To the design office,

We equip open-die forges with presses and furnaces, and our customers now ask us for the vehicle that serves them. We want a mobile forging manipulator: a driver takes a hot ingot from the furnace, carries it to the press, and feeds and turns it between strokes. We expect to sell six a year, and the works cost should stay near €600,000 each.

It must carry 7 t, with a load moment of 14 t m at the grip. It handles rounds of 350 to 650 mm, and ingots up to 800 mm across that are held at their middle, 1.2 m inside the furnace door. The bar must lie level at any height from 800 to 1,300 mm, tilt 5 degrees each way, and shift 80 mm to each side. From 1,100 mm up it must turn without end at 12 rpm, even when gripped 200 mm off centre. The press drives the bar up to 80 mm lengthwise and 50 mm down, and the vehicle must give way.

The floor is plain concrete that falls up to 3 %. We need 45 m/min loaded, and a full turn within an 11 m wide bay. The gate is 3.3 m wide, the crane passes at 6 m, and the floor allows 45 t empty. Bars are at 1,200 °C and shed scale.

Power is 400 V three-phase, fused at 160 A, enough for a 75 kW main motor. It comes by a 38 mm cable from an existing wall reel that pulls with up to 600 N. The cable must not twist as the vehicle turns. If power fails, the load must stay held and the vehicle stopped.

The maker is a general heavy-engineering works with its own machining, sheet, plate and welding shops. Foundries, forges, gear cutters, moulders, extruders and heat treaters supply it.

Regards,
Purchasing, forge equipment

The designer's answer:

**What the load asks**

1. **Two load cases.** A round in the jaws has its centre 2 m ahead of them (7 t × 2 m = 14 t m). An ingot is held at the tips of long fingers. The jaw case rules: the load lies 3.95 m ahead of the carrier's cross shaft, which gives 68.7 kN × 3.95 m = 271 kN m. Our own head adds an estimated 65 kN m.

**Standing up with 7 t out in front**

2. **Three support points.** Two driven front wheels and one steered rear unit always share the load on an uneven floor. A rigid four-cornered frame would lift a wheel. With the rear unit at 90 degrees, the vehicle turns about its front axle.
3. **Ballast.** The wheelbase is 2.7 m. The rear wheels should carry about 24 t empty (estimate), so 24 × 2.7 = 65 t m resists the load's 7 × 4.2 = 29 t m. Fifteen 50 mm steel slabs weigh 1.68 m² × 0.75 m × 7.85 = 9.9 t. Without them, 65 − 9.9 × 3.63 = 29 t m would remain, on the point of tipping. Concrete would need 4.1 m³ instead of 1.3 and a longer tail.
4. **Tyres.** Loaded, about 34 t stands on four solid front tyres, 8.5 t each against their rated 10 t. Side shift and an off-centre grip can put the load 0.3 m to one side, which adds 7 × 0.3 / 2.4 = 0.9 t to that side's pair: 8.9 t each, or about 9.1 with the carrier's own shift. Hot scale rules out air. Two polyurethane tyres at the rear should carry 12 t each of their rated 13 on an even floor, but the estimated axle load is too rough to prove it.
5. **Steering.** Each rear wheel has its own bearings. On one hub, their 137.5 mm offset would scrub with 235 kN × 0.6 × 0.1375 m = 19 kN m, close to the drive's 22.

**Lifting without tipping the bar**

6. **Parallelogram.** A single boom 1.47 m long would tip the bar 20 degrees over 500 mm of lift. So a boom and two lower links carry two arched levers, which stay parallel. Boom angles of −8 to 22 degrees put the peel axis at 720 to 1,476 mm.
7. **Lift.** Two 180 mm cylinders at 200 bar give 2 × 509 kN × 0.595 m = 606 kN m at their shortest arm. Up to 18.5 t of load and linkage (estimate) asks 181 kN × 1.47 m = 267.
8. **Giving way downward.** 50 mm at the carrier moves about 1.1 l of oil from the cylinders. Solenoid valves open them to three 10 l accumulators for forging.
9. **Hangers and links.** The carrier hangs in front from two hangers, milled in one piece because they pull. The lower links are pushed, so their eyes are welded to sawn bars. The hangers swing 100 mm each way against preloaded buffers, which takes the lengthwise push.
10. **Tilt.** Two 115 mm cylinders hold the carrier's tail down: 2 × 208 kN × 0.99 m = 412 kN m fully nose-down, and about 378 with the hangers also swung forward. The load needs 336.
11. **Side shift.** A double-rod cylinder is itself the cross shaft. It gives 7,304 mm² × 20 MPa = 146 kN over 100 mm each way.

**Turning and gripping hot steel**

12. **Peel.** Spherical roller bearings with 360 and 300 mm bores stand 660 mm apart. The shaft and its flange are one alloy steel casting. At a weld behind the flange the load alone would give 261 kN m / 5.16 million mm³ = 51 MPa, reversing at every turn.
13. **Rotation.** An 80 cm³ motor with a 30:1 gearbox drives through 30 and 100 teeth. At 250 bar that is 318 N m × 30 × 3.33 = 31.8 kN m, rated at 28 after losses, at 15 rpm. An ingot 200 mm off centre asks 68.7 × 0.2 = 13.7.
14. **Clamp.** A 200 mm cylinder inside the shaft pushes a crosshead, and two links spread the lever tails. At 250 bar (785 kN) each jaw gets at least 400 kN, before friction in the pins. At 320 bar a link carries up to 836 kN, or 84 MPa on its bushes, so these are bought graphite-plugged ones rated at 100.
15. **Jaws and fingers.** Rocking 120-degree vee jaws take 275 to 740 mm. With the levers one above the other, a 350 mm round at 14 t m pulls along each jaw with 137 kN m / 0.76 m = 180 kN, a mean coefficient of 0.36 on the vee's 500 kN. If it slips when tested at half the clamp's pressure, as the tips are below, the jaws or the clamp must be enlarged. Cast extensions put the tip grip 1.61 m ahead of the jaws' pins. Each tip presses with about 112 kN and must hold 34 kN by friction, a coefficient of 0.31, so the tips have teeth. That figure has no reserve against a dropped ingot: before release the teeth must hold a hot, scaled 7 t ingot in a test at half the clamp's 250 bar, the twofold reserve of friction tongs for lifting, or the grip must be changed.

**Power from a wall reel**

16. **Oil.** 200 l/min at 200 bar is 67 kW, within the 75 kW motor. Two wheels at 17.5 rpm use 151 l/min for 50 m/min. Rolling resistance and slope at 3 % each ask 461 kN × 0.06 × 0.457 m / 2 = 6.3 kN m a wheel; the hubs give 14.5.
17. **Cable.** A mast carries slip rings and a drum that turns with the cable's arm. Hoses run inside the frame and hang in slack loops to the carrier.
18. **Power loss.** Spring-applied brakes act, and check valves hold lift, tilt and grip.

**Six a year at €600,000**

19. **Plate before patterns.** A cast frame would need large patterns for six pieces a year. Frame, boom, levers, carrier and tong head are welded from S355 plate up to 50 mm. Patterns are kept for the shaft, tong levers, extensions and jaws, whose shapes plate can't give cheaply. Drives, cylinders, bearings, tyres and electrics are bought.

**Making**

- Plate: plasma or laser cut, hand-side edges broken 0.5 mm, welded and stress-relieved.
- Bosses: turned from hollow bar, welded in, then bored or ground in line, so weld distortion doesn't reach the pins.
- Tong castings: 1 to 2 degrees of draft, quenched and tempered 42CrMo4, machined only where they bear or take pins and screws.
- Gears: hobbed and case-hardened 16MnCr5.
- Cab and housing: laser-cut sheet, some of it bent or rolled; the cab's pillars and roof rail are tube.

**Assembly and service**

1. Fit the cab mounts, hub drives and front wheels to the painted frame.
2. Shim each rear wheel to 0.05–0.1 mm end play on a mandrel. Shim the fork, then fit the steering unit.
3. Stack the slabs, set the power unit on them, tie both down, and bolt on the mast.
4. Pin the links, lift cylinders and boom. Hang the lifting head as one group.
5. Turn the clamp rod into the crosshead while the tong head hangs clear of the peel. Then bolt the head on and add tongs and extensions.
6. Fit the housing and its doors, the slip rings and drum, then the cab; pipe, wire, grease and test.

Two rear doors let the pump set slide out. The bronze bushes that we make are greased through nipples.

**Check against the brief**

| Target | Verdict |
|---|---|
| 7 t, 14 t m | Tilt, lift and stability met by calculation; the jaws' hold on an overhanging bar to be tested at every peel angle |
| Rounds 350–650 | Met: 275–740 in the jaws; long bars from 345 with the extensions on |
| Ingots 800, 1.2 m inside | Reach met: 1.3 m ahead of the jaws, however they rock; tip friction to be tested |
| Height 800–1,300 | Met: 720–1,476 |
| Tilt 5°, side shift 80 | Met: 6° and 100 each way |
| 12 rpm, 200 off centre, from 1,100 high | Met: 15 rpm; a 650 round makes the tips sweep a 970 radius |
| Press push 80 along | Met: 100 |
| Press push 50 down | To be tested |
| 45 m/min, 3 % slope | Met: 50 |
| 11 m bay | Met empty: 4.1 m radius at the floor, 5.0 m at the overhead arm. Missed with a bar centred 2 m ahead of the jaws, which reaches at least 6.2 m. Half a turn takes at least 6.2 + 4.1 = 10.3 m, begun off the bay's middle and with the tail swung away from the reel: is that enough, or can such bars be turned where at least 12.4 m is clear? If not, the vehicle's layout must change before release |
| Gate 3.3 m, crane 6 m | Met: 2.92 with the cable arm turned fore or aft (3.42 if it points left), and 5.25 |
| 45 t | Met: 40 t by calculation |
| 400 V, 160 A, 75 kW | Running current met: 132 A for the motor and under 6 A for the 24 V supplies; starting against the fuse to be tested |
| Cable doesn't twist | Met: the drum turns without end |
| 600 N reel pull | Cable's arm met: 606 N m / 9,240 mm³ = 66 MPa at its root; the drum's 8 mm shell round it to be tested |
| 1,200 °C bars, scale | To be tested |
| Holds on power loss | To be tested |
| €600,000 | Not costed |

Trade-offs we accept:
- Below about 1 m the levers must lie side by side.
- Long bars under 345 mm need the extensions off.
- Gear and peel shaft are a matched pair, replaced together.
- Rear wheels need shimming on every machine.

Still open: the rear tyres have only 1 t each in hand. They share one fixed axle, so a bump under one of them can use that up. Each tyre's load must be worked out from the final weights and the floor's unevenness; if it passes the rating, larger tyres or a rocking rear axle must be drawn.

The model still has the present grip, rear axle and vehicle layout, without the changes that any of them may need before release.

design.py (build123d, millimetres) builds the pieces and their assembly, and ends with product, the parts list, where each made piece names the folder of its shop programs. Its other words: bodies: what moves as one, the first standing still; joins: how the copies of a body hold; joints: a tree, each at 0 in the pose drawn; stops: copies that meet at the end of a range; loops: pins that close a linkage; couples: gears, screws, belts and cables; rolls: how it runs on the floor; cables: drawn only; order: each copy with the way it comes from, and how far; show: about six seconds of the product at work; along: threaded on before the wire is fixed; carries: the load of its use; yearly: how many are made in a year; spec: the ratings, loads, sizes and flows of such a product; drives: what moves each axis; tools: tool points with their payload; tolerances: datums, sizes and fits that matter, by piece. Part 1 of 6:

FILE: design.py
"""Mobile forging manipulator, 40 t, electric: 7 t at 14 t m. X is forward, Y left, the origin under the front axle."""

import math
from functools import cache

from build123d import *


# Outlines are corners (x, y) or (x, y, radius). Wraps are circles (x, y, radius) passed anticlockwise, hollow if the radius is negative.
# Windows are (x0, y0, x1, y1, corner radius).

# ---- Fits and fasteners
WELD_GAP = 0.4  # on the diameter, round a boss that is welded in; a torch-cut hole is really cut 2 over, and the weld fills it
KERF_ROOM = 2  # a plate stops short of the round corner that the torch leaves
PIN_PLAY = 0.25  # greased pins in welded lugs
SLIP = 0.05
PRESS = 0.09  # bushes and bearing rings; the tyre bands really are 0.6 tight
DOWEL_PRESS = 0.03
PILOT_PLAY = 0.15
DRAFT, CAST_STOCK = 1, 4  # on castings: degrees, and what is left for machining
GRIND_STOCK = 0.4
CUT_PLAY = 2  # round a spigot in a plasma-cut hole
END_PLAY = 1
LEAD_IN = 1
EDGE_BREAK, SCREW_HOLE_MOST = 0.5, 25  # on the cut edges that a hand meets, before painting, but not in screw holes
CLAMP_HOLE_D = 9  # screws hold wide pieces on the mill's table through such holes
PITCH = {6: 1, 8: 1.25, 10: 1.5, 12: 1.75, 16: 2, 20: 2.5, 24: 3}  # ISO 261 coarse
CLEAR = {6: 6.6, 8: 9, 10: 11, 12: 13.5, 16: 17.5, 20: 22, 24: 25}  # ISO 273
# Bolts from M16 up are class 10.9, the rest 8.8; all threads are set with locking compound.
HEX_HEAD = {6: (10, 4), 8: (13, 5.3), 10: (16, 6.4), 12: (18, 7.5), 16: (24, 10), 20: (30, 12.5), 24: (36, 15)}  # ISO 4017: across flats, height
NUT_H, WASHER = 21.5, (25, 44, 4)  # ISO 4032 and ISO 7089, M24
NIPPLE_D, NIPPLE_PITCH, NIPPLE_L = 10, 1, 5.5  # DIN 71412 A
OIL_PLUG_D, OIL_PLUG_PITCH, OIL_PLUG_L = 22, 1.5, 14  # DIN 910

# ---- Pin joints, by the pin's diameter
MAIN_PIN, LINK_PIN, SMALL_PIN, TONG_PIN = 100, 80, 50, 140
BUSH_WALL, BUSH_FLANGE_T, BUSH_FLANGE_H = 10, 5, 10
BUSH_L = {MAIN_PIN: 80, LINK_PIN: 50, TONG_PIN: 110}
BOSS_D = {MAIN_PIN: 190, LINK_PIN: 170, TONG_PIN: 300}
BOSS_L = {MAIN_PIN: 70, LINK_PIN: 60, TONG_PIN: 70}
HUB_L = {MAIN_PIN: 243, LINK_PIN: 110, TONG_PIN: 338}
HUB_D = {MAIN_PIN: 190, TONG_PIN: 250}
KEEPER_T, KEEPER_W, KEEPER_ROW, KEEPER_END = 12, 44, 24, 20  # axle holders after DIN 15058
KEEPER_BITE = {MAIN_PIN: 14, LINK_PIN: 11}
KEEPER_SPAN = {MAIN_PIN: 72, LINK_PIN: 64}
KEEPER_PLAY, PIN_NOSE, CENTRE_DEPTH = 0.4, 27, 4
END_CAP_D, END_CAP_T, END_CAP_SPAN = 150, 20, 50

# ---- Frame
WHEELBASE, HALF_WIDTH = 2700, 1460
WALL, INNER_Y, OUTER_Y = 50, 875, 1250  # inner face of the inner wall, outer face of the side plate
SPONSON_Y = (INNER_Y + OUTER_Y) / 2
SPONSON_W = OUTER_Y - INNER_Y - 2 * WALL
BELLY_Z, FLOOR_T = 160, 30
FLOOR_Z = BELLY_Z + FLOOR_T
TYRE_D, TYRE_W, TYRE_BORE, TYRE_GAP, TYRE_BAND = 914, 254, 762, 12, 10  # 36 x 10 x 30 inch press-on
AXLE_Z = TYRE_D / 2
GUARD_R, GUARD_T = 545, 25
TAIL_X, BAY_X, BULKHEAD_X = -3600, -3270, -2100
STEP_Z, SHOULDER_Z, TOWER_Z = 940, 1545, 2030
SPINE_FROM, SPINE_TO, SPINE_R, SPINE_T = (-20, 1020), (-1410, 1455), 5000, 20  # the curved top of each side
TOWER = [(-1850, 1515, 220), (-2160, TOWER_Z, 120), (-2560, TOWER_Z, 80), (-2620, SHOULDER_Z, 10), (-3150, SHOULDER_Z, 10)]
SIDE_WINDOWS = [(-2620, 275, -2380, 830, 80), (-2245, 275, -2040, 765, 90), (-1965, 275, -1725, 700, 80), (-1685, 515, -1445, 755, 15), (-1855, 935, -1620, 1330, 60)]
SIDE_OPENINGS = [[(-2520, 1040, 40), (-2120, 950, 70), (-2120, 1330, 70), (-2520, 1405, 50)],
                 [(-1080, 415, 30), (-750, 415, 30), (-730, 730, 300), (-540, 1000, 30), (-890, 1115, 40), (-1080, 760, 400)]]
SLING_HOLES, SLING_HOLE_D = [(-1010, 1215), (-2910, 1215)], 90
REAR_POST, FRONT_POST = (-1130, -900, 1790, 1740), (130, 370, 1300, 1300)  # from x, to x, the top at each
GUSSET_T, GUSSET_W, GUSSET_TOP, GUSSET_TOE = 20, 275, 30, 25
GUSSET_H, SHORT_GUSSET_H = 385, 290
REAR_GUSSETS_X, FRONT_GUSSET_X, SHORT_GUSSET_X = (-1125, -925), 345, 150
BULKHEAD_WAYS = [(-820, 1120, 820, 1420, 100)]
STEER_DECK_Z = STEP_Z - WALL
STEER_DECK_WAY = 300
SLEW_BED = (-WHEELBASE - 450, -450, -WHEELBASE + 450, 700, 100)  # welded into the deck, which is too wide for the mill
TOP_DECK_T, TOP_DECK_X, TOP_DECK_STEP_X = 20, -3120, -2640
TOP_DECK_Z = SHOULDER_Z + TOP_DECK_T
HATCH_D, CABLE_WAY = 380, (-2750, -250)
BRACKET_T, BRACKET_R, BRACKET_IN = 40, 125, 70
LIFT_BRACKET_HALF, LINK_BRACKET_HALF = 300, 260
SLAB_T, SLAB_COUNT, SLAB_GAP = 50, 15, 5
SLAB_END_X, SLAB_CORNER, SLAB_R = -4030, (-3720, 820), 350
TIE_RODS = [(x, y) for x in (-3350, -3790) for y in (-880, 880)]
TIE_ROD_L = 890
TAIL_FLOOR_X = -3900

# ---- Front wheels
HUB_SPIGOT_D, HUB_FLANGE_D, HUB_FLANGE_T, HUB_PCD, HUB_BOLTS = 300, 480, 45, 410, 12
HUB_MOTOR_D, HUB_MOTOR_OUT, HUB_SPINDLE_D, HUB_NECK = 240, 22, 260, 130
HUB_BODY_D, HUB_CAP_D, HUB_END = 420, 370, 510
WHEEL_SEAT, WHEEL_FLANGE_D, WHEEL_PCD, WHEEL_BOLTS = 375, 560, 495, 20  # the seat is measured from the inner wall
RIM_T, DISC_T, RIM_RING_T, RIM_RING_BORE, RIM_RING_HOLES = 20, 30, 20, 590, 16
RIM_RIB, RIM_LEAD_IN = 5, (2, 3)  # each tyre is pressed over a chamfer and up to a rib
RIB_GROOVE = 3  # for the front rib's welds, which are dressed flush
RIM_W = 2 * TYRE_W + TYRE_GAP

# ---- Steering
REAR_TYRE_D, REAR_TYRE_BORE = 711, 559  # 28 x 10 x 22 inch press-on
REAR_AXLE_D, REAR_HUB_D, REAR_HUB_BORE, REAR_HUB_L, REAR_DISC_Y = 100, 220, 160, 250, 40  # twin wheels, which roll against each other when steered
TAPER_D, TAPER_W, CONE_W = 180, 37, 34  # 30220
HUB_SEAL, HUB_SEAL_ROOM = (130, 180, 15), 20  # DIN 3760
TAPER_Y = REAR_HUB_L / 2 - HUB_SEAL_ROOM
CONE_Y = TAPER_Y - CONE_W
TAPER_PLAY = (0.05, 0.1)  # each wheel's end play, as it is shimmed on the bench
SHIM_D, SHIM_T = 120, 2  # packs of DIN 988 rings, at their nominal thickness
WHEEL_STACK = 275  # a wheel's pair of bearings and its two spacers
FORK_Y, FORK_T, FORK_HALF, FORK_R, FORK_TOP_D = WHEEL_STACK + SHIM_T, 40, 200, 130, 760
AXLE_BOSS_D, AXLE_BOSS_L = 170, 50
MODULE, BACKLASH, GEAR_W = 6, 0.4, 130  # the hob's largest module, on a wide case-hardened face
PINION_TEETH, SLEW_TEETH, PEEL_TEETH = 30, 132, 100
SLEW_H, SLEW_STEP, SLEW_RACE_D, SLEW_BORE = 100, 10, 640, 510
SLEW_PILOT_D, SLEW_PILOT_H = 610, 3  # the ring is centred on a spigot of the crown, and in a recess of its bed
SLEW_NIPPLE_ANGLE = 55  # grease drops onto the teeth
SLEW_OUTER_PCD, SLEW_OUTER_BOLTS, SLEW_INNER_PCD, SLEW_INNER_BOLTS = 700, 8, 570, 12
SLEW_Z = STEER_DECK_Z + SLEW_PILOT_H - SLEW_H
FORK_TOP_Z = SLEW_Z + SLEW_PILOT_H - WALL
STEER_PINION = (-WHEELBASE, MODULE * (PINION_TEETH + SLEW_TEETH) / 2)
DRIVE_SPIGOT_D, DRIVE_SPIGOT_L, DRIVE_FLANGE_D, DRIVE_FLANGE_T, DRIVE_PCD, DRIVE_BOLTS = 220, 28, 350, 25, 310, 8  # gearmotor
DRIVE_BODY = [(125, 230), (105, 320), (75, 470)]  # radius and end of gearbox, brake and motor
DRIVE_COLLAR_D, DRIVE_REACH = 100, 60
SPLINES = (10, 72, 82, 12)  # ISO 14: count, minor and major diameter, width
PINION_CAP_D, PINION_CAP_T, PINION_CAP_PCD = 110, 12, 40

# ---- Lift linkage: boom and lower links form a parallelogram
BOOM_PIVOT, LINK_PIVOT, LIFT_FOOT = (-2260, 1880), (-1840, 500), (-1565, 635)
BOOM_L, BOOM_ANGLE, BOOM_RANGE = 1470, 3, (-8, 22)
LIFT_PIN = (630, 20)
BOOM_WEB_T, BOOM_WEB_IN, BOOM_SKIN_T, BOOM_CROSS_T = 40, 67.5, 20, 30
BOOM_TOP, BOOM_BOTTOM, BOOM_KNEE_X, BOOM_BOX_X, BOOM_FRONT_X = 195, -130, 300, 760, 990
BOOM_END_R, BOOM_BELLY, BOOM_FRONT_Y, BOOM_LIP = 135, (240, -165), 1060, 15
BOOM_OVAL = (120, 200)
BOOM_NIPPLE_ANGLE, GUN_WAY_D = -50, 30  # the grease gun reaches each lever's hub through its back
EAR_T, EAR_IN, EAR_R = 40, 140, 145
LEVER_Y, LEVER_W, CHEEK_T, STRIP_T = 610, 210, 30, 15
LEVER_NOSE, LEVER_TOP_R, LEVER_END_R, ARCH_R, LEVER_KNEE = (1030, -335), 180, 125, 2200, (1020, -790, -230)
LEVER_WINDOW, LINER_T = [(270, -110, 65), (480, -720, 65), (860, -310, 65)], 6
CROSS_TUBE, CROSS_TUBE_D, CROSS_TUBE_WALL = (185, -175), 160, 25
EYE_R, EYE_NECK, BAR_DEPTH = 95, 130, 140
HANGER_L, FOOT_HEAD, FOOT_HEAD_R, FOOT_R, FOOT_NECK, NECK_R = 1050, 220, 115, 100, 200, 200
FOOT_FLAT = 5  # a flat on each side of the hanger's head, for the vise
RECOIL = 5.5  # degrees of hanger swing each way: 100 at the foot
BUFFER_Y, BUFFER_POST, POST_D, POST_CAP_D, POST_CAP_T = 790, (310, -1080), 110, 80, 10
TILT_Y, TILT_TOP, TILT_FOOT, LUG_T, LUG_R, LUG_GAP = 285, (-20, -175), (-1060, -60), 30, 90, 100
BALL_R, BALL_COLLAR_D, BALL_PLAY = 57.5, 86, 0.3  # ISO 12240-1 GEH 80 with two distance rings: it tilts 14 degrees, and the side shift asks 8
# Cylinders: bore, rod, tube, closed length, stroke, pin, eye radius, eye width, neck
LIFT_CYLINDER = (180, 100, 215, 1170, 345, LINK_PIN, 85, 120, 205)
TILT_CYLINDER = (115, 63, 140, 715, 270, LINK_PIN, 90, 60, 140)
LIFT_VALVE, LIFT_VALVE_Z = (40, 100, 130), 365  # on the barrel: the load-holding and the spring valve
BUFFER = (90, 50, 115, 630, 180, SMALL_PIN, 55, 56, 65)

# ---- Carrier: x runs along the peel from above the cross shaft
TILT_ANGLE, TILT_RANGE, SHIFT = 3, (-6, 6), 100  # nose down is positive
SHAFT_DROP = 430
SHIFT_ROD_D, SHIFT_BORE, SHIFT_BARREL_D, SHIFT_HALF, SHIFT_END_D = 140, 170, 210, 416, 100
TRUNNION_D, TRUNNION_L, THRUST_D, THRUST_T, THRUST_PCD, THRUST_BOLTS = 290, 75, 260, 20, 178, 6
CARRIER_Y, CARRIER_T, CARRIER_TOP, CARRIER_BOTTOM, CARRIER_SHOULDER = 335, 40, 350, -300, 150
CARRIER_FRONT_X, CARRIER_REAR_X, MOTOR_PLATE_X, MOTOR_PLATE_T = 20, -620, -885, 30
CARRIER_ROOF_T, CARRIER_ROOF_R, CARRIER_FLOOR_T = 12, 52, 20
MOTOR_PLATE_R, MOTOR_PLATE_WAY, SWIVEL_STAY, STAY_R = 180, 330, 230, (50, 22)
GEAR_GUARD_D, GEAR_GUARD_PCD, GEAR_GUARD_GAP = 390, 360, 2
HOOD_T, HOOD_TOP, HOOD_HALF, HOOD_KNEE, TRAY_T = 4, 520, 130, 290, 6  # gear case
HOOD_SCREWS_X, HOOD_SCREW_Z = (-815, -655), 165
SEAT_D, SEAT_L, SEAT_SHOULDER, COVER_T, COVER_PCD, COVER_BOLTS = 580, 120, 10, 22, 530, 12
COVER_SPIGOT, COVER_LIP, COVER_GAP = 6, 6, 2  # the spigot centres the cover, and the lip stops its seal
FRONT_BEARING, REAR_BEARING, BEARING_W = (360, 480), (300, 420), 90  # 23972 and 23960, greased
BEARING_FLOAT = 1  # each way, for the front bearing's outer ring; the rear bearing locates the shaft
FRONT_BEARING_X, REAR_BEARING_X = 100, -650  # their outer faces
FRONT_SEAL, REAR_SEAL = (400, 440, 20), (340, 380, 20)  # DIN 3760
BREATHER_AT = (-400, 120)  # one in each side; spent grease leaves by the plug under them
SHIELD_FOOT, SHIELD_ANGLE, SHIELD_L, SHIELD_W, SHIELD_T = (-35, 440), 54, 475, 630, 8
SHIELD_RIB_Y, SHIELD_RIB_T, SHIELD_RIB_X = 130, 12, (-400, -60)
SIGN, SIGN_UP, SIGN_INSET = (430, 200, 2), 330, 15

FLANGE_X, FLANGE_D, FLANGE_T, FLANGE_FILLET, FLANGE_PCD, FLANGE_BOLTS = 250, 860, 100, 16, 790, 24
SOCKET_WAY_D = 42  # through the flange, to the bearing cover's bolts
SHAFT_BORE, TAIL_BORE, BORE_STEP_X, SHAFT_WAIST, SHAFT_RAMP = 260, 170, (-330, -560), (350, 324), 24
SPACER_L, GEAR_RECESS, GEAR_BORE, GEAR_PCD, GEAR_BOLTS, GEAR_CLAMP_PCD = 45, 20, 100, 245, 12, 450
SPACER_NIP = 0.04  # the spacer is ground this much longer than its measured gap, so that the gear clamps the bearing
DOWEL_D, DOWEL_L, DOWEL_PCD, DOWEL_ANGLE = 16, 50, 220, 15
GEAR_X = REAR_BEARING_X - SPACER_L
SWIVEL_FLANGE_D, SWIVEL_PCD, SWIVEL_BOLTS, SWIVEL_D, SWIVEL_STEM_D, SWIVEL_L = 185, 155, 3, 120, 70, 240
CLAMP_BORE, CLAMP_ROD, CLAMP_TUBE, CLAMP_L, CLAMP_STROKE = 200, 140, 245, 550, 300
PORT_TAIL_D, PORT_TAIL_PLUG = 70, 50  # the clamp's two oil ways plug into the swivel, on O-rings
PILOT_D, PILOT_T, PILOT_PCD, PILOT_BOLTS = 430, 28, 380, 8
ROD_THREAD, ROD_PITCH, ROD_RELIEF = 100, 3, (95.6, 7.5)  # the rod pushes with its shoulder, and pulls by its ISO 4395 thread, which has a DIN 76 B relief
ROD_FLATS, ROD_FLATS_L = 130, 25  # for the spanner; they stay outside the gland
ROD_LOCK_D, ROD_LOCK_L, ROD_LOCK_KEY, ROD_LOCK_TIP = 16, 30, 8, (8, 4)  # two set screws lock the thread with their brass tips
ROD_LOCK_WAY, SHOE_WAY, NECK_COVER_WAY = 20, 32, 50  # the key reaches them through plate, shoe and cover

# ---- Tong head: y runs across the levers, z along their pins
TONG_X, TONG_Y, HEAD_FLANGE_T = 1390, 320, 48
NECK_IN, NECK_HALF, NECK_KNEE_X, NECK_WAIST, HEAD_FRONT_X, HEAD_REAR_X = 130, 330, 1000, (1200, 160), 1595, 990
NECK_COVER_L, NECK_COVER_T, BULGE_R, BULGE_T, BULGE_ANGLE = 290, 30, 380, 15, 25
HEAD_R, HEAD_WEB_HALF, CAP_D, CAP_FLATS, CAP_EYE, CAP_T, CAP_PCD, CAP_BOLTS = 185, 140, 260, 226, 20, 20, 210, 6
CROSS_PIN_Y, CROSS_REAR, CROSS_HALF, CROSS_CHEEK_T = 85, 85, 160, 40
GUIDE, GUIDE_PLAY, SHOE_T, SHOE_SPAN = (460, 60, 65), 0.5, 10, 70  # four bars, welded to a gauge, keep side load off the clamp's rod
DRAW_LINK_L, DRAW_LINK_R = 760, 80
GRIP_RANGE = (-10.6, 17.6)  # degrees of lever: 275 to 740 between the jaws; for long bars under 345 the extensions come off
TONG_TAIL, TONG_TAIL_R, TONG_HUB_R, JAW_PIN = (-260, 330), 118, 160, (560, 125)
TONG_FORK, TONG_CORE_HALF, TONG_GAP, TONG_HALF = 63, 120, 170, 220  # half widths: in and over the fork, between and over the cheeks
TONG_ARM, TONG_BED, TONG_BACK, TONG_HEEL, TONG_NOSE = 220, 345, 450, 80, 555
BED_PAD = (440, 280)
TONG_SWEEP = [(-165, TONG_BACK, 8), (-40, 235, 250), (150, 160, 200), (230, 55, 15)]  # the edge that passes round the head
TONG_EAR = [(300, 195, 70), (430, 195, 55), (430, -5, 128), (690, -5, 128), (690, 325, 20), (678, 345, 20), (678, TONG_BACK, 8)]
JAW_ROOM = (325, 50)  # where the room between the cheeks begins, and its corner
TONG_NOTCH, NOTCH_R, HOOK_LAND_X, HOOK_RELIEF, HOOK_PLAY = (556, 298, 690, 371), 36, 632, 5, 0.1  # the hook bears near its root, and its tip leads in
LOCK_SLOT, LOCK_SPAN, LOCK_T = (290, 392, 200, 66), 90, 30
LOCK_PLAY, TAIL_BOLT_X, TAIL_BOLT_DEPTH, TAIL_BOLT_SINK = 3, 160, 36, (50, 18)  # a bolt holds the extension's heel on its bed
FINGER_X, TIP_X, TIP_Y, PAD_Y = 90, 2250, 128, TONG_BED - CAST_STOCK
FINGER_PADS = [(FINGER_X, PAD_Y, 8), (230, PAD_Y, 8), (250, 351, 20), (400, 351, 20), (420, PAD_Y, 8), (500, PAD_Y, 8), (520, 351, 12), (560, 351, 8)]
FINGER = [*FINGER_PADS, (560, 302, 12), (710, 302, 60), (860, 272, 200), (2120, TIP_Y - CAST_STOCK, 200), (TIP_X, TIP_Y - CAST_STOCK, 12), (TIP_X, 200, 25), (860, 418, 200), (740, TONG_BACK, 60), (FINGER_X, TONG_BACK, 12)]
FINGER_SHOULDER = [(572, 302, 34), (710, 302, 60), (860, 272), (860, 418), (740, TONG_BACK, 60), (682, TONG_BACK, 6), (682, 366, 8), (660, 366, 8), (648, 377, 8), (572, 377, 34)]
SHOULDER_RELIEF_X = 668  # the wheel runs out in a groove at the hook's root
TIP_PITCH, TIP_TOOTH, TIP_ROWS, TIP_GROOVE_L = 20, 8, (7, 5), 250  # teeth bite the hot work
FINGER_TONGUE, FINGER_TAPER = 168, [(740, 220), (860, 140), (2260, 58)]  # half widths
JAW_L, JAW_W, JAW_EARS_W, JAW_ROOT, JAW_V, JAW_MOUTH, JAW_LEDGE, JAW_SADDLE_R = 460, 440, 336, 180, 120, 370, 100, 134
JAW_TEETH, JAW_TOOTH, JAW_RELIEF = 10, 12, (200, 34)  # across the vee, and a groove along its root
JAW_SHIM = (110, 3)  # picked to suit the casting
JAW_SLOT_W, JAW_SLOT_DEPTH, JAW_PARTING = 190, 110, 140
JAW_BACK = [(JAW_L / 2, 40, 15), (165, 153, 20), (-100, 34, 100), (-JAW_L / 2, 10, 15)]  # its horn ends the jaw's rock against the extension, its heel against the lever
JAW_ROCK = (-21.3, 12.7)

# ---- Power unit
DECK_T, POWER_X, POWER_CORNER = 30, -3870, 230
POWER_Z = STEP_Z + DECK_T
SHELF_Z, SHELF_T, SHELF_X, SHELF_Y, LEG, LEG_WALL = 1750, 20, (-3830, -3280), 1195, 60, 5
SHELF_TOP = SHELF_Z + SHELF_T
LEGS = [(x, side * y) for x, y in ((-3320, 620), (-3320, 960), (-3700, 960)) for side in (-1, 1)]
SHELF_WAYS = [(-3595, -715, -3352, -505, 30), (-3402, 220, -3342, 330, 25), (-3315, 1040, -3200, 1120, 30)]
RISER_AT, TANK_DRAIN = (-3372, 250), (-3750, 430)
SUCTION_AT, LEAK_OIL_AT, DRAINS_AT = (60, 110), (125, 280), [(y, 130) for y in (-160, -100, 100, 160)]  # along the tank's wall, and up
SUCTION_BORE, SUCTION_PAD, SUCTION_BOLTS, SUCTION_NECK, SUCTION_BEND = 63, (114, 90, 25), (88.9, 50.8), 113, 72  # ISO 6162-1 flange, DN64
COUPLING = (22, 12, 32)  # ISO 8434-1 weld coupling, series L: across flats, bore and length
CLEANING_D, CLEANING_WAY_D, CLEANING_PCD, CLEANING_Z, CLEANING_RING_T, CLEANING_T, CLEANING_GASKET = 350, 280, 324, 200, 20, 8, (3, 2.5)  # after DIN 24339; the gasket free and squeezed
MOTOR_AT, MOTOR_H, MOTOR_D, MOTOR_L, MOTOR_FEET, MOTOR_TOP = (-3570, 45), 250, 470, 860, (406, 349), 640  # IEC 60072 frame 250 M
MOTOR_RAIL = (520, 90, 30)  # two rails lift the flange clear of the deck
BELL_D, BELL_T, BELL_L, PUMP_PCD, PUMP_L, PUMP_D = 550, 45, 190, 230, 340, 250  # flange FF500
TANK, TANK_AT, TANK_T, TANK_LID_T, TANK_R = (400, 960, 720), (-3610, 20), 5, 10, 45
FILTER_AT, FILTER_D, FILTER_PCD = (0, -250), 130, 170
VALVE_AT, VALVE, VALVE_STAND_H, VALVE_SECTIONS = (-3380, -930), (170, 450, 200), 280, 9
ACCUMULATORS, ACCUMULATOR_D, ACCUMULATOR_H = [(-3590, -1030), (-3590, -820), (-3700, -600)], 170, 820
COOLER_X, COOLER_Y, COOLER, SHROUD_Z = -3470, 1115, (310, 150, 750), 70  # one behind the louvres of each side, with a shroud up to them
PANEL_X, PANEL_Y, PANEL_T = -3480, 990, 8
# Electrical units on the panel: width, height, depth, and the centre on the panel
UNITS = {"Isolator": (130, 170, 110, (-115, 670)), "Soft starter": (190, 330, 210, (90, 595)), "Auxiliary supply": (130, 150, 180, (-120, 450)), "Earth block": (40, 70, 60, (-15, 370)),
         "Safety relay": (50, 110, 115, (-167, 230)), "Control supply": (80, 124, 127, (-97, 230)), "Controller": (240, 130, 110, (68, 230))}
CABINET, CABINET_DEPTH, CABINET_T, CABINET_LIP, CABINET_FRAME_T = (-200, 110, 200, 800, 40), 240, 4, 24, 8
GASKET_T, GASKET_GAP, KNOB_D, KNOB_L = 3, 2, 30, 275
FEED_ENTRY, FAN_AT, OUTLET_AT, FAN_D, FAN_SIDE = (710, 70), (240, 175), (690, 175), 92, 110  # up the cabinet's side, and out from the panel
ENTRY_SLOT, ENTRY_DEPTH, AUXILIARY_ENTRY = (316, 36), 92, (-120, 162)
GROMMET_D, LOOM_GROMMET_D, GROMMET_WALL, GROMMET_L, GROMMET_TIGHT = 50, 70, 5, 10, 2
FOOT_T, FOOT_EAR = 10, 18
GREASE_AT, GREASE_D, GREASE_H = (-2880, -1040), 170, 380
HOUSING_T, HOUSING_X, HOUSING_Z, HOUSING_NOTCH = 4, -3135, 2630, (-3365, 665)
HOUSING_LUG, HOUSING_BOLTS_X = (40, 60, 12), (-3325, -3610)
FILTER_WAY_D, FILTER_HATCH_D, FILTER_HATCH_PCD, HATCH_RING_T = 240, 310, 280, 8
HOUSING_WINDOW = (-1160, 2000, -760, 2360, 60)
CABINET_WINDOW = (760, 1850, 1220, 2600, 60)
LOUVRES, LOUVRE, LOUVRE_PITCH = (-3450, 1120, 9), (250, 45), 80
SERVICE_HALF, SERVICE_H, TRANSOM, SERVICE_LAP, SERVICE_HINGE_Z, SERVICE_SWING = 950, 1500, (760, 820), 25, (250, 1250), 207.7  # the pump set slides out under the transom
CAM_AT, CAM, CAM_RAMP, CAM_KNOB_L = (60, 845), (50, 40, 7), (12, 5), 28  # its ramp draws the door onto the pad
DOOR_PAD, DOOR_PAD_Y = (880, 15, 6), 510
MAST_AT, MAST_D, MAST_WALL, MAST_Z, MAST_FOOT, MAST_SPAN, MAST_FLANGE_T = (-3640, 650), 160, 10, 4800, 250, 200, 20
MAST_TOP_D, MAST_TOP_PCD = 250, 210
DRUM_D, DRUM_H, DRUM_T, RING_D, RING_H, RING_PCD = 600, 370, 8, 340, 440, 260
ARM_D, ARM_WALL, ARM_L, ARM_Z, ARM_ANGLE = 60, 4, 900, 60, -35
FEED_D, FEED_SAG = 38, 520  # the 400 V cable hangs in a loop from the arm's grip

# ---- Cab
CAB_Z, CAB_SILL_Z, CAB_CEILING_Z, CAB_FLOOR_T, CAB_T = 2030, 2580, 3590, 10, 4
CAB_REAR_X, CAB_PILLAR_X, CAB_FRONT_X, CAB_BROW_X, CAB_Y, CAB_FRONT_Y = -3340, -2300, -2015, -2140, 640, 420
CAB_CORNER_R, PILLAR, PILLAR_WALL, SILL_W, SILL_T, CEILING_T = 200, 60, 4, 70, 10, 6
GLASS_T, SCREEN_T, GLASS_LAP = 6, 14, 20
DOOR, DOOR_LAP, DOOR_WINDOW, REAR_WINDOW = (-3100, 2075, -2390, 3575, 40), 20, (-3050, 2640, -2450, 3530, 60), (-470, 2780, 470, 3480, 60)
DOOR_GAP, DOOR_SWING, HINGE_D, HINGE_L, HINGE_Z, HANDLE_AT = 4, 87.7, 20, 120, (2750, 3350), (-2520, 2520)
DOOR_SEAL = (15, 6)  # a sponge bulb, squeezed by a third; its hollow is left out
HOLDER_D, HOLDER_L, HOLDER_Z = 36, 65, 2300  # stops the open door and keeps it there
TRIM_T, SURROUND_T, SURROUND_W, SURROUND_R = 3, 6, 30, 70
VISOR_X, VISOR_W = (-3140, -2420), 150
LOCK_D, SPINDLE_D, SPINDLE_SQUARE, SPINDLE_L, DOOR_LEVER = 22, 14, 10, 50, (170, 28)
LATCH_T, LATCH_W, LATCH_RAMP, LATCH_BITE, LATCH_TURN = 6, 36, (12, 4), 26, 90  # its ramp draws the door onto the seal
ROOF_TUBE_D, ROOF_TUBE_WALL, ROOF_TUBE_R, ROOF_T = 80, 6, 160, 10
ROOF_Z = CAB_CEILING_Z + CEILING_T + ROOF_TUBE_D + ROOF_T
MOUNT_D, MOUNT_H, MOUNTS = 100, 60, [(x, y) for x in (-3020, -2330) for y in (-480, 480)]
CAB_DECK_T, CAB_DECK_X, CAB_DECK_Y, BEARER_T = 20, (-3120, -2200), 700, 20
COOL_AT, COOL, COOL_FEET, COOL_GRILLES = (-2830, 0), (720, 720, 240), (500, 780), 5
COOL_DUCT = 358  # supply and return, through the usual 360 roof opening
LAMPS, LAMP_D, LAMP_STEM = [(-2265, -370), (-2265, 370)], 115, 22
BEACON_AT, POLE_D, POLE_WALL, POLE_L, BEACON_D, BEACON_H, HORN_Z = (-3270, -310), 60, 4, 520, 130, 190, 430
MIRROR, MIRROR_Y, MIRROR_Z, MIRROR_ARM_Z, RAIL_D, RAIL_WALL, RAIL_R = (70, 220, 390), 1050, 3200, 3570, 25, 2.5, 50
RAIL_Z, RAIL_OUT = (2370, 3190), 110
SEAT_AT, SEAT_FEET, STICKS, DASH_AT, DASH = (-2970, 0), (300, 260), [(-2880, -320), (-2880, 320)], (-2230, 0), (200, 560, 790)  # the way in passes ahead of seat and consoles
STOP_AT = (-2850, -455)
LADDER_X, LADDER_Y, LADDER_Z, STILE_D, STILE_WALL, HOOP_R, HOOP_DROP = (-3030, -2560), 1420, (620, 2700), 35, 4, 100, 330
RUNG_D, RUNGS, RUNG_PITCH = 25, 6, 270
STAND_OFF, STAND_OFFS_Z = (20, 100), (905, 1475)
PLUG = (16, 4)  # shank and head
PLATFORM_X, PLATFORM_Y, PLATFORM_T, PLATFORM_HOLE = (-3130, -2575), 670, 8, (30, 70)  # diameter and pitch


# ======== Drawing helpers
LOW = (Align.CENTER, Align.CENTER, Align.MIN)
HIGH = (Align.CENTER, Align.CENTER, Align.MAX)
SIDES = (-1, 1)
UP, DOWN, FORWARD, REARWARD = (0, 0, 1), (0, 0, -1), (1, 0, 0), (-1, 0, 0)


def toward(length, angle, origin=(0, 0)):
    return (origin[0] + length * math.cos(math.radians(angle)), origin[1] + length * math.sin(math.radians(angle)))


def bearing_of(a, b):
    return math.degrees(math.atan2(b[1] - a[1], b[0] - a[0]))


def plus(a, b):
    return (a[0] + b[0], a[1] + b[1])


def meet(a, ra, b, rb):
    """Where the circles about a and b cross, to the left of the line from a to b."""
    span = math.dist(a, b)
    return toward(ra, bearing_of(a, b) + math.degrees(math.acos((ra**2 + span**2 - rb**2) / (2 * ra * span))), a)


def ring_of(pcd, count, start=0):
    return [toward(pcd / 2, start + 360 * k / count) for k in range(count)]


def corners_of(length, width, centre=(0, 0)):
    return [(centre[0] + i * length / 2, centre[1] + j * width / 2) for i in SIDES for j in SIDES]


def mirrored(half):
    """Closes an outline that is symmetric about the x axis."""
    return [*half, *[(x, -y, *r) for x, y, *r in reversed(half)]]


def path(corners, closed=False):
    """Lines through the corners, with an arc at each corner that has a radius."""
    spots = []
    for k, (x, y, *radius) in enumerate(corners):
        corner = Vector(x, y)
        if not radius:
            spots.append((corner,))
            continue
        back, on = ((Vector(*corners[(k + step) % len(corners)][:2]) - corner).normalized() for step in SIDES)
        half = math.radians(back.get_angle(on)) / 2
        reach, depth = radius[0] / math.tan(half), radius[0] / math.sin(half) - radius[0]
        spots.append((corner + back * reach, corner + (back + on).normalized() * depth, corner + on * reach))
    edges = []
    for k, spot in enumerate(spots):
        if len(spot) == 3:
            edges.append(Edge.make_three_point_arc(*spot))
        if closed or k < len(spots) - 1:
            edges.append(Edge.make_line(spot[-1], spots[(k + 1) % len(spots)][0]))
    return edges


def wrap(circles):
    """The edges of a band stretched round the circles: an arc on each, then the tangent to the next."""
    ways = []
    for (x0, y0, r0), (x1, y1, r1) in zip(circles, [*circles[1:], circles[0]]):
        ways.append(bearing_of((x0, y0), (x1, y1)) - math.degrees(math.asin(max(-1, min(1, (r1 - r0) / math.hypot(x1 - x0, y1 - y0))))))
    edges = []
    for k, (x, y, r) in enumerate(circles):
        turn = (ways[k] - ways[k - 1]) % 360 - (360 if r < 0 else 0)
        if r:
            edges.append(Edge.make_three_point_arc(*(toward(r, ways[k - 1] + turn * part - 90, (x, y)) for part in (0, 0.5, 1))))
        x1, y1, r1 = circles[(k + 1) % len(circles)]
        leave, land = toward(r, ways[k] - 90, (x, y)), toward(r1, ways[k] - 90, (x1, y1))
        if math.dist(leave, land) > 0.01:
            edges.append(Edge.make_line(leave, land))
    return edges


def face_of(edges):
    face = Face(Wire(edges))
    return face if face.normal_at().Z > 0 else -face


def outline(corners, mode=Mode.ADD):
    add(face_of(path(corners, closed=True)), mode=mode)


def band(edges, thickness):
    """The section of a bent strip that lies to the left of the edges."""
    other = []
    for edge in edges:
        spots = [edge @ u + Vector(0, 0, thickness).cross(edge % u) for u in (0, 0.5, 1)]
        other.append(Edge.make_line(spots[0], spots[2]) if edge.geom_type == GeomType.LINE else Edge.make_three_point_arc(*spots))
    return face_of([*edges, Edge.make_line(edges[-1] @ 1, other[-1] @ 1), *other[::-1], Edge.make_line(other[0] @ 0, edges[0] @ 0)])


def arc(centre, radius, start, end):
    return Edge.make_three_point_arc(*(toward(radius, angle, centre) for angle in (start, (start + end) / 2, end)))


def window(x0, y0, x1, y1, radius, grow=0, mode=Mode.SUBTRACT):
    with Locations(((x0 + x1) / 2, (y0 + y1) / 2)):
        RectangleRounded(x1 - x0 + 2 * grow, y1 - y0 + 2 * grow, radius + grow, mode=mode)


def holes(centres, diameter):
    with Locations(*centres):
        Circle(diameter / 2, mode=Mode.SUBTRACT)


def drilled(places, diameter, depth):
    with Locations(*places):
        Cylinder(diameter / 2, depth, align=HIGH, mode=Mode.SUBTRACT)


def tapped(places, diameter, depth):
    """Blind threads, each drilled three pitches deeper."""
    drilled(places, diameter, depth)
    drilled(places, diameter - PITCH[diameter], depth + 3 * PITCH[diameter])


def break_edges(plate, thickness, seams=()):
    """Chamfers both edges of the cut round a flat or bent plate and its windows. The faces in seams stay square for their welds."""
    through = lambda edge: abs(edge.length - thickness) < 0.001
    cut = [edge for face in plate.faces() if face not in seams and any(map(through, face.edges())) for edge in face.edges() if not through(edge)]
    chamfer([edge for edge in cut if not edge.is_closed or round(2 * edge.radius) > SCREW_HOLE_MOST], EDGE_BREAK)


def on_top(centres, z):
    return [Pos(x, y, z) for x, y in centres]


def beneath(centres, z=0):
    return [Pos(x, y, z) * Rot(180, 0, 0) for x, y in centres]


def profile(corners, lead_in=0):
    """Half a section (radius, z) for a revolve about Z. Its outside corners are chamfered by lead_in."""
    spots = [Vector(r, z) for r, z in corners]
    sense = sum(a.cross(b).Z for a, b in zip(spots, [*spots[1:], spots[0]]))
    out = []
    for k, spot in enumerate(spots):
        back, on = spots[k - 1] - spot, spots[(k + 1) % len(spots)] - spot
        outside = on.cross(back).Z * sense > 0 and spot.X > 0 and min(back.length, on.length) > 2 * lead_in
        out += [spot + back.normalized() * lead_in, spot + on.normalized() * lead_in] if lead_in and outside else [spot]
    return Face(Wire.make_polygon([(p.X, 0, p.Y) for p in out]))


def ring_profile(outside, bore, z0, z1, lead_in=0):
    return profile([(bore / 2, z0), (outside / 2, z0), (outside / 2, z1), (bore / 2, z1)], lead_in)


def at(origin, z=(0, 0, 1), x=None):
    return Location(Plane(origin, x_dir=x or ((0, 1, 0) if z[0] else (1, 0, 0)), z_dir=z))


def upright(y, thickness, side=1):
    """Stands a plate that is drawn in (x, z) from y outward, on that side."""
    return at((0, y + thickness if side > 0 else -y, 0), (0, -1, 0))


def across(x):
    """Stands a plate that is drawn in (y, z) from x forward."""
    return at((x, 0, 0), (1, 0, 0))


def crosswise(spot, y, side):
    """On a transverse axis through spot (x, z), at y on that side, with Z outward and Y up."""
    return at((spot[0], side * y, spot[1]), (0, side, 0), (-side, 0, 0))


def pitched(spot, angle):
    """A frame at spot (x, z) whose X rises at angle."""
    return Pos(spot[0], 0, spot[1]) * Rot(0, -angle, 0)


FLIP = Rot(180, 0, 0)


def flat(length, width, thickness):
    """A plain plate, centred on y."""
    with BuildPart() as plate:
        Box(length, width, thickness, align=(Align.MIN, Align.CENTER, Align.MIN))
    return plate.part


def dressed(blank, thickness):
    with BuildPart() as plate:
        add(blank)
        break_edges(plate, thickness)
    return plate.part


def strip(edges, thickness, width):
    with BuildPart() as bent:
        extrude(band(edges, thickness), width)
    return bent.part


def ring(outside, bore, length, lead_in=0):
    with BuildPart() as turned:
        revolve(ring_profile(outside, bore, 0, length, lead_in), Axis.Z)
    return turned.part


def disc(outside, thickness, *patterns):
    """A round plate with patterns of holes (centres, diameter)."""
    with BuildPart() as plate:
        with BuildSketch():
            Circle(outside / 2)
            for centres, diameter in patterns:
                holes(centres, diameter)
        extrude(amount=thickness)
    return plate.part


def box_tube(side, wall, length):
    with BuildPart() as tube:
        with BuildSketch():
            RectangleRounded(side, side, 2 * wall)
            RectangleRounded(side - 2 * wall, side - 2 * wall, wall, mode=Mode.SUBTRACT)
        extrude(amount=length)
    return tube.part


def bent_tube(edges, diameter, wall):
    with BuildPart() as tube:
        with BuildSketch(Plane(edges[0] @ 0, z_dir=edges[0] % 0)):
            Circle(diameter / 2)
            Circle(diameter / 2 - wall, mode=Mode.SUBTRACT)
        sweep(path=Wire(edges))
    return tube.part


def gear_outline(teeth):
    """Involute teeth of 20 degrees, the first on +X, with the root that a hob leaves."""
    pitch, pressure = MODULE * teeth / 2, math.radians(20)
    base, tip, root, hob_r = pitch * math.cos(pressure), pitch + MODULE, pitch - 1.25 * MODULE, 0.25 * MODULE
    half = (math.pi * MODULE - BACKLASH) / 4
    sunk = 1.25 * MODULE - hob_r
    offset = half + sunk * math.tan(pressure) + hob_r / math.cos(pressure)
    fillet = []
    for k in range(6):
        lean = (math.pi / 2 - pressure) * k / 5
        along = sunk * math.tan(lean)
        spot = (pitch - sunk - hob_r * math.cos(lean), -along - hob_r * math.sin(lean))
        fillet.append((math.hypot(*spot), math.degrees(math.atan2(spot[1], spot[0]) + (offset + along) / pitch)))
    involute = lambda r: math.tan(math.acos(base / r)) - math.acos(base / r)
    radii = [fillet[-1][0] + (tip - fillet[-1][0]) * (k / 6) ** 1.5 for k in range(1, 7)]
    flank = [fillet[-1], *[(r, math.degrees(half / pitch + involute(pitch) - involute(r))) for r in radii]]
    edges, step = [], 360 / teeth
    for k in range(teeth):
        side = lambda curve, way: Edge.make_spline([Vector(toward(r, k * step + way * a)) for r, a in curve[::-way]])
        edges += [side(fillet, -1), side(flank, -1), arc((0, 0), tip, k * step - flank[-1][1], k * step + flank[-1][1]), side(flank, 1), side(fillet, 1)]
        edges.append(arc((0, 0), root, k * step + fillet[0][1], (k + 1) * step - fillet[0][1]))
    return face_of(edges)


# ======== Places that follow from the sizes
CENTRE = [(0, 0)]
AXLE = (0, AXLE_Z)
SPINE_CENTRE = meet(SPINE_FROM, SPINE_R, SPINE_TO, SPINE_R)
BOOM_NOSE = toward(BOOM_L, BOOM_ANGLE, BOOM_PIVOT)
LEVER_FOOT = (LINK_PIVOT[0] - BOOM_PIVOT[0], LINK_PIVOT[1] - BOOM_PIVOT[1])
HANGER_TOP = plus(BOOM_NOSE, LEVER_NOSE)
CROSS_SHAFT = plus(HANGER_TOP, (0, -HANGER_L))
BOOM = pitched(BOOM_PIVOT, BOOM_ANGLE)
LOWER_LINK = pitched(LINK_PIVOT, BOOM_ANGLE)
LEVER = pitched(BOOM_NOSE, 0)
PEEL = pitched(CROSS_SHAFT, -TILT_ANGLE) * Pos(0, 0, SHAFT_DROP)
STEERING = Pos(-WHEELBASE, 0, 0)
PINION_Z = MODULE * (PINION_TEETH + PEEL_TEETH) / 2
TAIL_PIN = plus((TONG_X, TONG_Y), TONG_TAIL)
CROSS_X = TAIL_PIN[0] - math.sqrt(DRAW_LINK_L**2 - (TAIL_PIN[1] - CROSS_PIN_Y) ** 2)
ROD_SHOULDER_X = CROSS_X - CROSS_REAR - WALL
ROD_LOCK_X = ROD_SHOULDER_X + WALL / 2
ROD_LOCK_SINK = CROSS_HALF - ROD_THREAD / 2 - ROD_LOCK_L
NECK_X = FLANGE_X + HEAD_FLANGE_T
BOOM_SIDE_Y = SPONSON_Y + BOOM_WEB_IN + BOOM_WEB_T
LEVER_GAP = LEVER_W - 2 * CHEEK_T


def fork_half(pin):
    """From the middle of a pin joint to the inner face of each boss."""
    return HUB_L[pin] / 2 + BUSH_FLANGE_T + END_PLAY


def pin_half(pin):
    return fork_half(pin) + BOSS_L[pin]


def keeper_screws(pin, centre=(0, 0)):
    return [(centre[0] + side * KEEPER_SPAN[pin] / 2, centre[1] + pin / 2 - KEEPER_BITE[pin] + KEEPER_ROW) for side in SIDES]


def spine_z(x):
    return SPINE_CENTRE[1] + math.sqrt(SPINE_R**2 - (x - SPINE_CENTRE[0]) ** 2)


def guard_z(x):
    return AXLE_Z + math.sqrt(GUARD_R**2 - x**2)


def crosshead_x(angle):
    """Where the crosshead stands when the tong levers are opened by angle."""
    x, y = toward(math.hypot(*TONG_TAIL), bearing_of((0, 0), TONG_TAIL) + angle, (TONG_X, TONG_Y))
    return x - math.sqrt(DRAW_LINK_L**2 - (y - CROSS_PIN_Y) ** 2)


def seen(frame, spot):
    """The spot (x, z) of a pitched frame, in the product's x and z."""
    place = (frame * Pos(spot[0], 0, spot[1])).position
    return (place.X, place.Z)


END_CAP_HOLES = ring_of(END_CAP_SPAN, 2)
HUB_HOLES = ring_of(HUB_PCD, HUB_BOLTS, 180 / HUB_BOLTS)
WHEEL_HOLES = ring_of(WHEEL_PCD, WHEEL_BOLTS)
SLEW_OUTER_HOLES = ring_of(SLEW_OUTER_PCD, SLEW_OUTER_BOLTS)
SLEW_INNER_HOLES = ring_of(SLEW_INNER_PCD, SLEW_INNER_BOLTS, 180 / SLEW_INNER_BOLTS)
SLEW_NIPPLE = Pos(*toward(MODULE * SLEW_TEETH / 2, SLEW_NIPPLE_ANGLE, (-WHEELBASE, 0)), WALL)
BED_CLAMP_HOLES = corners_of(SLEW_RACE_D, SLEW_RACE_D - 40, (-WHEELBASE, 0))
CROWN_CLAMP_HOLES = ring_of(SLEW_BORE - 60, 4, 45)
DRIVE_HOLES = ring_of(DRIVE_PCD, DRIVE_BOLTS, 180 / DRIVE_BOLTS)
PINION_CAP_HOLES = ring_of(PINION_CAP_PCD, 3)
GEAR_GUARD_HOLES = ring_of(GEAR_GUARD_PCD, 3, 90)
THRUST_HOLES = ring_of(THRUST_PCD, THRUST_BOLTS)
COVER_HOLES = ring_of(COVER_PCD, COVER_BOLTS, 180 / COVER_BOLTS)
FLANGE_HOLES = ring_of(FLANGE_PCD, FLANGE_BOLTS, 180 / FLANGE_BOLTS)
PILOT_HOLES = ring_of(PILOT_PCD, PILOT_BOLTS, 180 / PILOT_BOLTS)
GEAR_HOLES = ring_of(GEAR_PCD, GEAR_BOLTS)
GEAR_CLAMP_HOLES = ring_of(GEAR_CLAMP_PCD, 6)
SEAT_CLAMP_HOLES = ring_of(COVER_PCD, 6)

MOTOR_CLAMP_HOLES = corners_of(DRIVE_FLANGE_D + 50, DRIVE_PCD / 2, (0, PINION_Z - DRIVE_PCD / 2))
DOWEL_HOLES = ring_of(DOWEL_PCD, 2, DOWEL_ANGLE)
SWIVEL_HOLES = ring_of(SWIVEL_PCD, SWIVEL_BOLTS, 90)
CAP_HOLES = ring_of(CAP_PCD, CAP_BOLTS)
LOCK_HOLES = [(LOCK_SLOT[0] + side * LOCK_SPAN / 2, LOCK_SLOT[1]) for side in SIDES]
SIGN_HOLES = corners_of(SIGN[1] - 2 * SIGN_INSET, SIGN[0] - 2 * SIGN_INSET, (SIGN_UP, 0))
PUMP_HOLES = ring_of(PUMP_PCD, 4, 45)
FILTER_HOLES = ring_of(FILTER_PCD, 4, 45)
SUCTION_HOLES = corners_of(*SUCTION_BOLTS)
CLEANING_HOLES = ring_of(CLEANING_PCD, 6)
MAST_TOP_HOLES = ring_of(MAST_TOP_PCD, 6)
RING_HOLES = ring_of(RING_PCD, 4, 45)
VALVE_HOLES = corners_of(VALVE[0] - 2 * FOOT_EAR, VALVE[1] + 2 * FOOT_EAR)
COOLER_HOLES = corners_of(COOLER[0] + 2 * FOOT_EAR, COOLER[1] - 2 * FOOT_EAR)
ACCUMULATOR_HOLES = ring_of(ACCUMULATOR_D + 2 * FOOT_EAR, 2, 45)
GREASE_HOLES = ring_of(GREASE_D + 2 * FOOT_EAR, 2)
STICK_HOLES = ring_of(130, 2)
STOP_HOLES = ring_of(90, 2, 90)
DASH_HOLES = ring_of(DASH[1] - 4 * FOOT_EAR, 2, 90)


def moved(centres, to):
    return [plus(centre, to) for centre in centres]


def unit_holes(name):
    return ring_of(UNITS[name][1] + FOOT_EAR, 2, 90)


# ======== Pins, bushes and fasteners
def bolt(diameter, length):
    flats, height = HEX_HEAD[diameter]
    corner = flats / math.sqrt(3)
    with BuildPart() as screw:
        with BuildSketch():
            RegularPolygon(corner, 6)
        extrude(amount=height)
        revolve(profile([(flats / 2 - 0.5, height), (corner + 1, height - (corner - flats / 2 + 1.5) * math.tan(math.radians(30))), (corner + 1, height)]), Axis.Z, mode=Mode.SUBTRACT)
        Cylinder(diameter / 2, length, align=HIGH)
    return screw.part


def make_nut():
    with BuildPart() as nut:
        with BuildSketch():
            RegularPolygon(HEX_HEAD[24][0] / 2, 6, major_radius=False)
            holes(CENTRE, 24)
        extrude(amount=NUT_H)
    return nut.part


def make_washer():
    return ring(WASHER[1], WASHER[0], WASHER[2])


def make_tie_rod():
    with BuildPart() as rod:
        Cylinder(24 / 2, TIE_ROD_L, align=HIGH)
    return rod.part


def make_grease_nipple():
    with BuildPart() as nipple:
        with BuildSketch():
            RegularPolygon(11 / 2, 6, major_radius=False)
        extrude(amount=3)
        revolve(profile([(0, -NIPPLE_L), (NIPPLE_D / 2, -NIPPLE_L), (NIPPLE_D / 2, 0), (3.5, 3), (2.2, 6.5), (3.25, 8), (2, 10.5), (0, 10.5)]), Axis.Z)
    return nipple.part


def nipple_hole(place, wall):
    drilled([place], NIPPLE_D - NIPPLE_PITCH, wall + NIPPLE_L)
    drilled([place], NIPPLE_D, 2 * NIPPLE_L)


def make_oil_plug():
    with BuildPart() as plug:
        with BuildSketch():
            RegularPolygon(19 / 2, 6, major_radius=False)
        extrude(amount=12)
        Cylinder(27 / 2, 4, align=LOW)
        Cylinder(OIL_PLUG_D / 2, OIL_PLUG_L, align=HIGH)
    return plug.part


def make_breather():
    with BuildPart() as plug:
        add(make_oil_plug())
        revolve(profile([(0, 12), (9, 12), (13, 16), (13, 24), (0, 26)]), Axis.Z)
    return plug.part


def boss(pin, screws=()):
    with BuildPart() as collar:
        revolve(ring_profile(BOSS_D[pin], pin, 0, BOSS_L[pin], LEAD_IN), Axis.Z)
        if screws:
            tapped(on_top(screws, BOSS_L[pin]), 12, 28)
    return collar.part


def make_main_boss():
    return boss(MAIN_PIN)


def make_main_keeper_boss():
    return boss(MAIN_PIN, keeper_screws(MAIN_PIN))


def make_link_boss():
    return boss(LINK_PIN)


def make_link_keeper_boss():
    return boss(LINK_PIN, keeper_screws(LINK_PIN))


def make_tong_boss():
    return boss(TONG_PIN, CAP_HOLES)


def hub_nipple(pin):
    return at((0, HUB_D[pin] / 2, 0), (0, 1, 0))


def hub(pin):
    with BuildPart() as tube:
        revolve(ring_profile(HUB_D[pin], pin + 2 * BUSH_WALL, -HUB_L[pin] / 2, HUB_L[pin] / 2, LEAD_IN), Axis.Z)
        relief = HUB_L[pin] / 2 - BUSH_L[pin] - BUSH_FLANGE_T  # between the bush seats the tube keeps its raw bore
        revolve(ring_profile(pin + 2 * BUSH_WALL + 2, pin + BUSH_WALL, -relief, relief), Axis.Z)
        nipple_hole(hub_nipple(pin), (HUB_D[pin] - pin - BUSH_WALL) / 2)
    return tube.part


def make_main_hub():
    return hub(MAIN_PIN)


def bush(bore, length):
    seat, flange = bore / 2 + BUSH_WALL + PRESS / 2, bore / 2 + BUSH_WALL + BUSH_FLANGE_H
    with BuildPart() as bronze:
        revolve(profile([(bore / 2, -length), (seat, -length), (seat, 0), (flange, 0), (flange, BUSH_FLANGE_T), (bore / 2, BUSH_FLANGE_T)], LEAD_IN), Axis.Z)
    return bronze.part


def make_main_bush():
    return bush(MAIN_PIN, BUSH_L[MAIN_PIN])


def make_link_bush():
    return bush(LINK_PIN, BUSH_L[LINK_PIN])


def make_draw_bush():
    return bush(MAIN_PIN, BUSH_L[LINK_PIN])


def make_tong_bush():
    return bush(TONG_PIN, BUSH_L[TONG_PIN])


TRUNNION_NIPPLE = at((0, TRUNNION_D / 2, (TRUNNION_L + CARRIER_T + 5) / 2), (0, 1, 0))


def make_trunnion_bush():
    with BuildPart() as bronze:
        add(bush(SHIFT_BARREL_D + PIN_PLAY, TRUNNION_L - 2 * BUSH_FLANGE_T))
        drilled([Pos(0, 0, -TRUNNION_L) * TRUNNION_NIPPLE], NIPPLE_D - NIPPLE_PITCH, TRUNNION_D / 2)
    return bronze.part


def pin_of(size, half, slotted=True):
    """A pin, centred on its joint. The keeper's slot lies just past the outer face of the lug."""
    with BuildPart() as pin:
        revolve(ring_profile(size - PIN_PLAY, 0, -half, half + PIN_NOSE * slotted, LEAD_IN), Axis.Z)
        with Locations(Pos(0, 0, -half), Pos(0, 0, half + PIN_NOSE * slotted) * FLIP):  # centres for the lathe and the grinder
            Cone(CENTRE_DEPTH * math.tan(math.radians(30)), 0, CENTRE_DEPTH, align=LOW, mode=Mode.SUBTRACT)
        if slotted:
            with Locations((0, size / 2 - KEEPER_BITE[size], half - KEEPER_PLAY / 2)):
                Box(size, size, KEEPER_T + KEEPER_PLAY, align=(Align.CENTER, Align.MIN, Align.MIN), mode=Mode.SUBTRACT)
    return pin.part


def make_main_pin():
    return pin_of(MAIN_PIN, pin_half(MAIN_PIN))


def make_link_pin():
    return pin_of(LINK_PIN, pin_half(LINK_PIN))


def make_tilt_pin():
    return pin_of(LINK_PIN, LUG_GAP / 2 + LUG_T)


def make_jaw_pin():
    return pin_of(LINK_PIN, TONG_HALF)


def make_tong_pin():
    return pin_of(TONG_PIN, pin_half(TONG_PIN) - END_PLAY / 4, slotted=False)


def make_crosshead_pin():
    return pin_of(MAIN_PIN, fork_half(LINK_PIN) + CROSS_CHEEK_T)


def make_tail_pin():
    return pin_of(MAIN_PIN, TONG_CORE_HALF)


def keeper(pin):
    edge, half = pin / 2 - KEEPER_BITE[pin] + KEEPER_PLAY, KEEPER_SPAN[pin] / 2 + KEEPER_END
    with BuildPart() as plate:
        with BuildSketch():
            outline([(-half, edge, 3), (half, edge, 3), (half, edge + KEEPER_W, 16), (-half, edge + KEEPER_W, 16)])
            holes(keeper_screws(pin), CLEAR[12])
        extrude(amount=KEEPER_T)
    return plate.part


def make_main_keeper():
    return keeper(MAIN_PIN)


def make_link_keeper():
    return keeper(LINK_PIN)


def make_end_cap():
    return disc(END_CAP_D, END_CAP_T, (END_CAP_HOLES, CLEAR[16]))


# ======== Frame
def spine_edge(x0, x1):
    return arc(SPINE_CENTRE, SPINE_R, *(bearing_of(SPINE_CENTRE, (x, spine_z(x))) for x in (x0, x1)))


SPINE_NOSE = (SPINE_FROM[0], guard_z(SPINE_FROM[0]))


def make_side_plate():
    rear = path([SPINE_TO, *TOWER, (BAY_X, STEP_Z, 4), (TAIL_X, STEP_Z, 10), (TAIL_X, FLOOR_Z), (-GUARD_R, FLOOR_Z), (-GUARD_R, AXLE_Z)])
    with BuildPart() as plate:
        with BuildSketch():
            add(face_of([*rear, arc(AXLE, GUARD_R, 180, bearing_of(AXLE, SPINE_NOSE)), Edge.make_line(SPINE_NOSE, SPINE_FROM), spine_edge(SPINE_FROM[0], SPINE_TO[0])]))
            for opening in SIDE_WINDOWS:
                window(*opening)
            for opening in SIDE_OPENINGS:
                outline(opening, Mode.SUBTRACT)
            holes(SLING_HOLES, SLING_HOLE_D)
            holes([BOOM_PIVOT], BOSS_D[MAIN_PIN] + WELD_GAP)
        extrude(amount=WALL)
        break_edges(plate, WALL)
    return plate.part


def make_inner_wall():
    with BuildPart() as plate:
        with BuildSketch() as shape:
            rear = path([SPINE_TO, *TOWER, (BAY_X, STEP_Z), (BAY_X, FLOOR_Z), (-GUARD_R, FLOOR_Z), (-GUARD_R, BELLY_Z), (GUARD_R, BELLY_Z), (GUARD_R, AXLE_Z)])
            add(face_of([*rear, arc(AXLE, GUARD_R, 0, bearing_of(AXLE, SPINE_NOSE)), Edge.make_line(SPINE_NOSE, SPINE_FROM), spine_edge(SPINE_FROM[0], SPINE_TO[0])]))
            for x0, x1, z0, z1 in (REAR_POST, FRONT_POST):  # the guide posts
                outline([(x0, AXLE_Z), (x1, AXLE_Z), (x1, z1, 15), (x0, z0, 15)])
            corners = [v for v in shape.vertices() if v.Y > AXLE_Z + 1 and any(abs(v.X - x) < 0.1 and v.Y < z - 100 for x0, x1, *tops in (REAR_POST, FRONT_POST) for x, z in zip((x0, x1), tops))]
            fillet(corners, 8)
            holes([BOOM_PIVOT], BOSS_D[MAIN_PIN] + WELD_GAP)
            holes([AXLE], HUB_SPIGOT_D + CUT_PLAY)
            holes(moved(HUB_HOLES, AXLE), CLEAR[24])
            outline(SIDE_OPENINGS[0], Mode.SUBTRACT)
        extrude(amount=WALL)
        break_edges(plate, WALL)
    return plate.part


def make_sponson_floor():
    return dressed(flat(-GUARD_R - KERF_ROOM - BAY_X, OUTER_Y - INNER_Y, FLOOR_T), FLOOR_T)


def sponson_top_path():
    return [spine_edge(SPINE_FROM[0] - 30, SPINE_TO[0] + 30)]


def make_sponson_top():
    return strip(sponson_top_path(), SPINE_T, SPONSON_W)


def guard_path():
    return [Edge.make_line((GUARD_R, BELLY_Z), (GUARD_R, AXLE_Z)), arc(AXLE, GUARD_R, 0, 180), Edge.make_line((-GUARD_R, AXLE_Z), (-GUARD_R, BELLY_Z))]


def guard_blank():
    return strip(guard_path(), GUARD_T, HALF_WIDTH - INNER_Y - WALL)


def make_wheel_guard():
    return dressed(guard_blank(), GUARD_T)


def gusset(height):
    with BuildPart() as plate:
        with BuildSketch():
            outline([(0, 0), (GUSSET_W, 0), (GUSSET_W, GUSSET_TOE, 20), (GUSSET_TOP, height, 20), (0, height)])
        extrude(amount=GUSSET_T)
        break_edges(plate, GUSSET_T, seams=plate.faces().group_by(Axis.Y)[0])
    return plate.part


def make_post_gusset():
    return gusset(GUSSET_H)


def make_short_gusset():
    return gusset(SHORT_GUSSET_H)


def make_main_bulkhead():
    with BuildPart() as plate:
        with BuildSketch():
            outline([(-INNER_Y, FLOOR_Z), (INNER_Y, FLOOR_Z), (INNER_Y, SHOULDER_Z), (-INNER_Y, SHOULDER_Z)])
            for opening in BULKHEAD_WAYS:
                window(*opening)
        extrude(amount=WALL)
        break_edges(plate, WALL)
    return plate.part


def make_rear_bulkhead():
    return dressed(flat(STEER_DECK_Z - FLOOR_Z, 2 * INNER_Y, WALL), WALL)
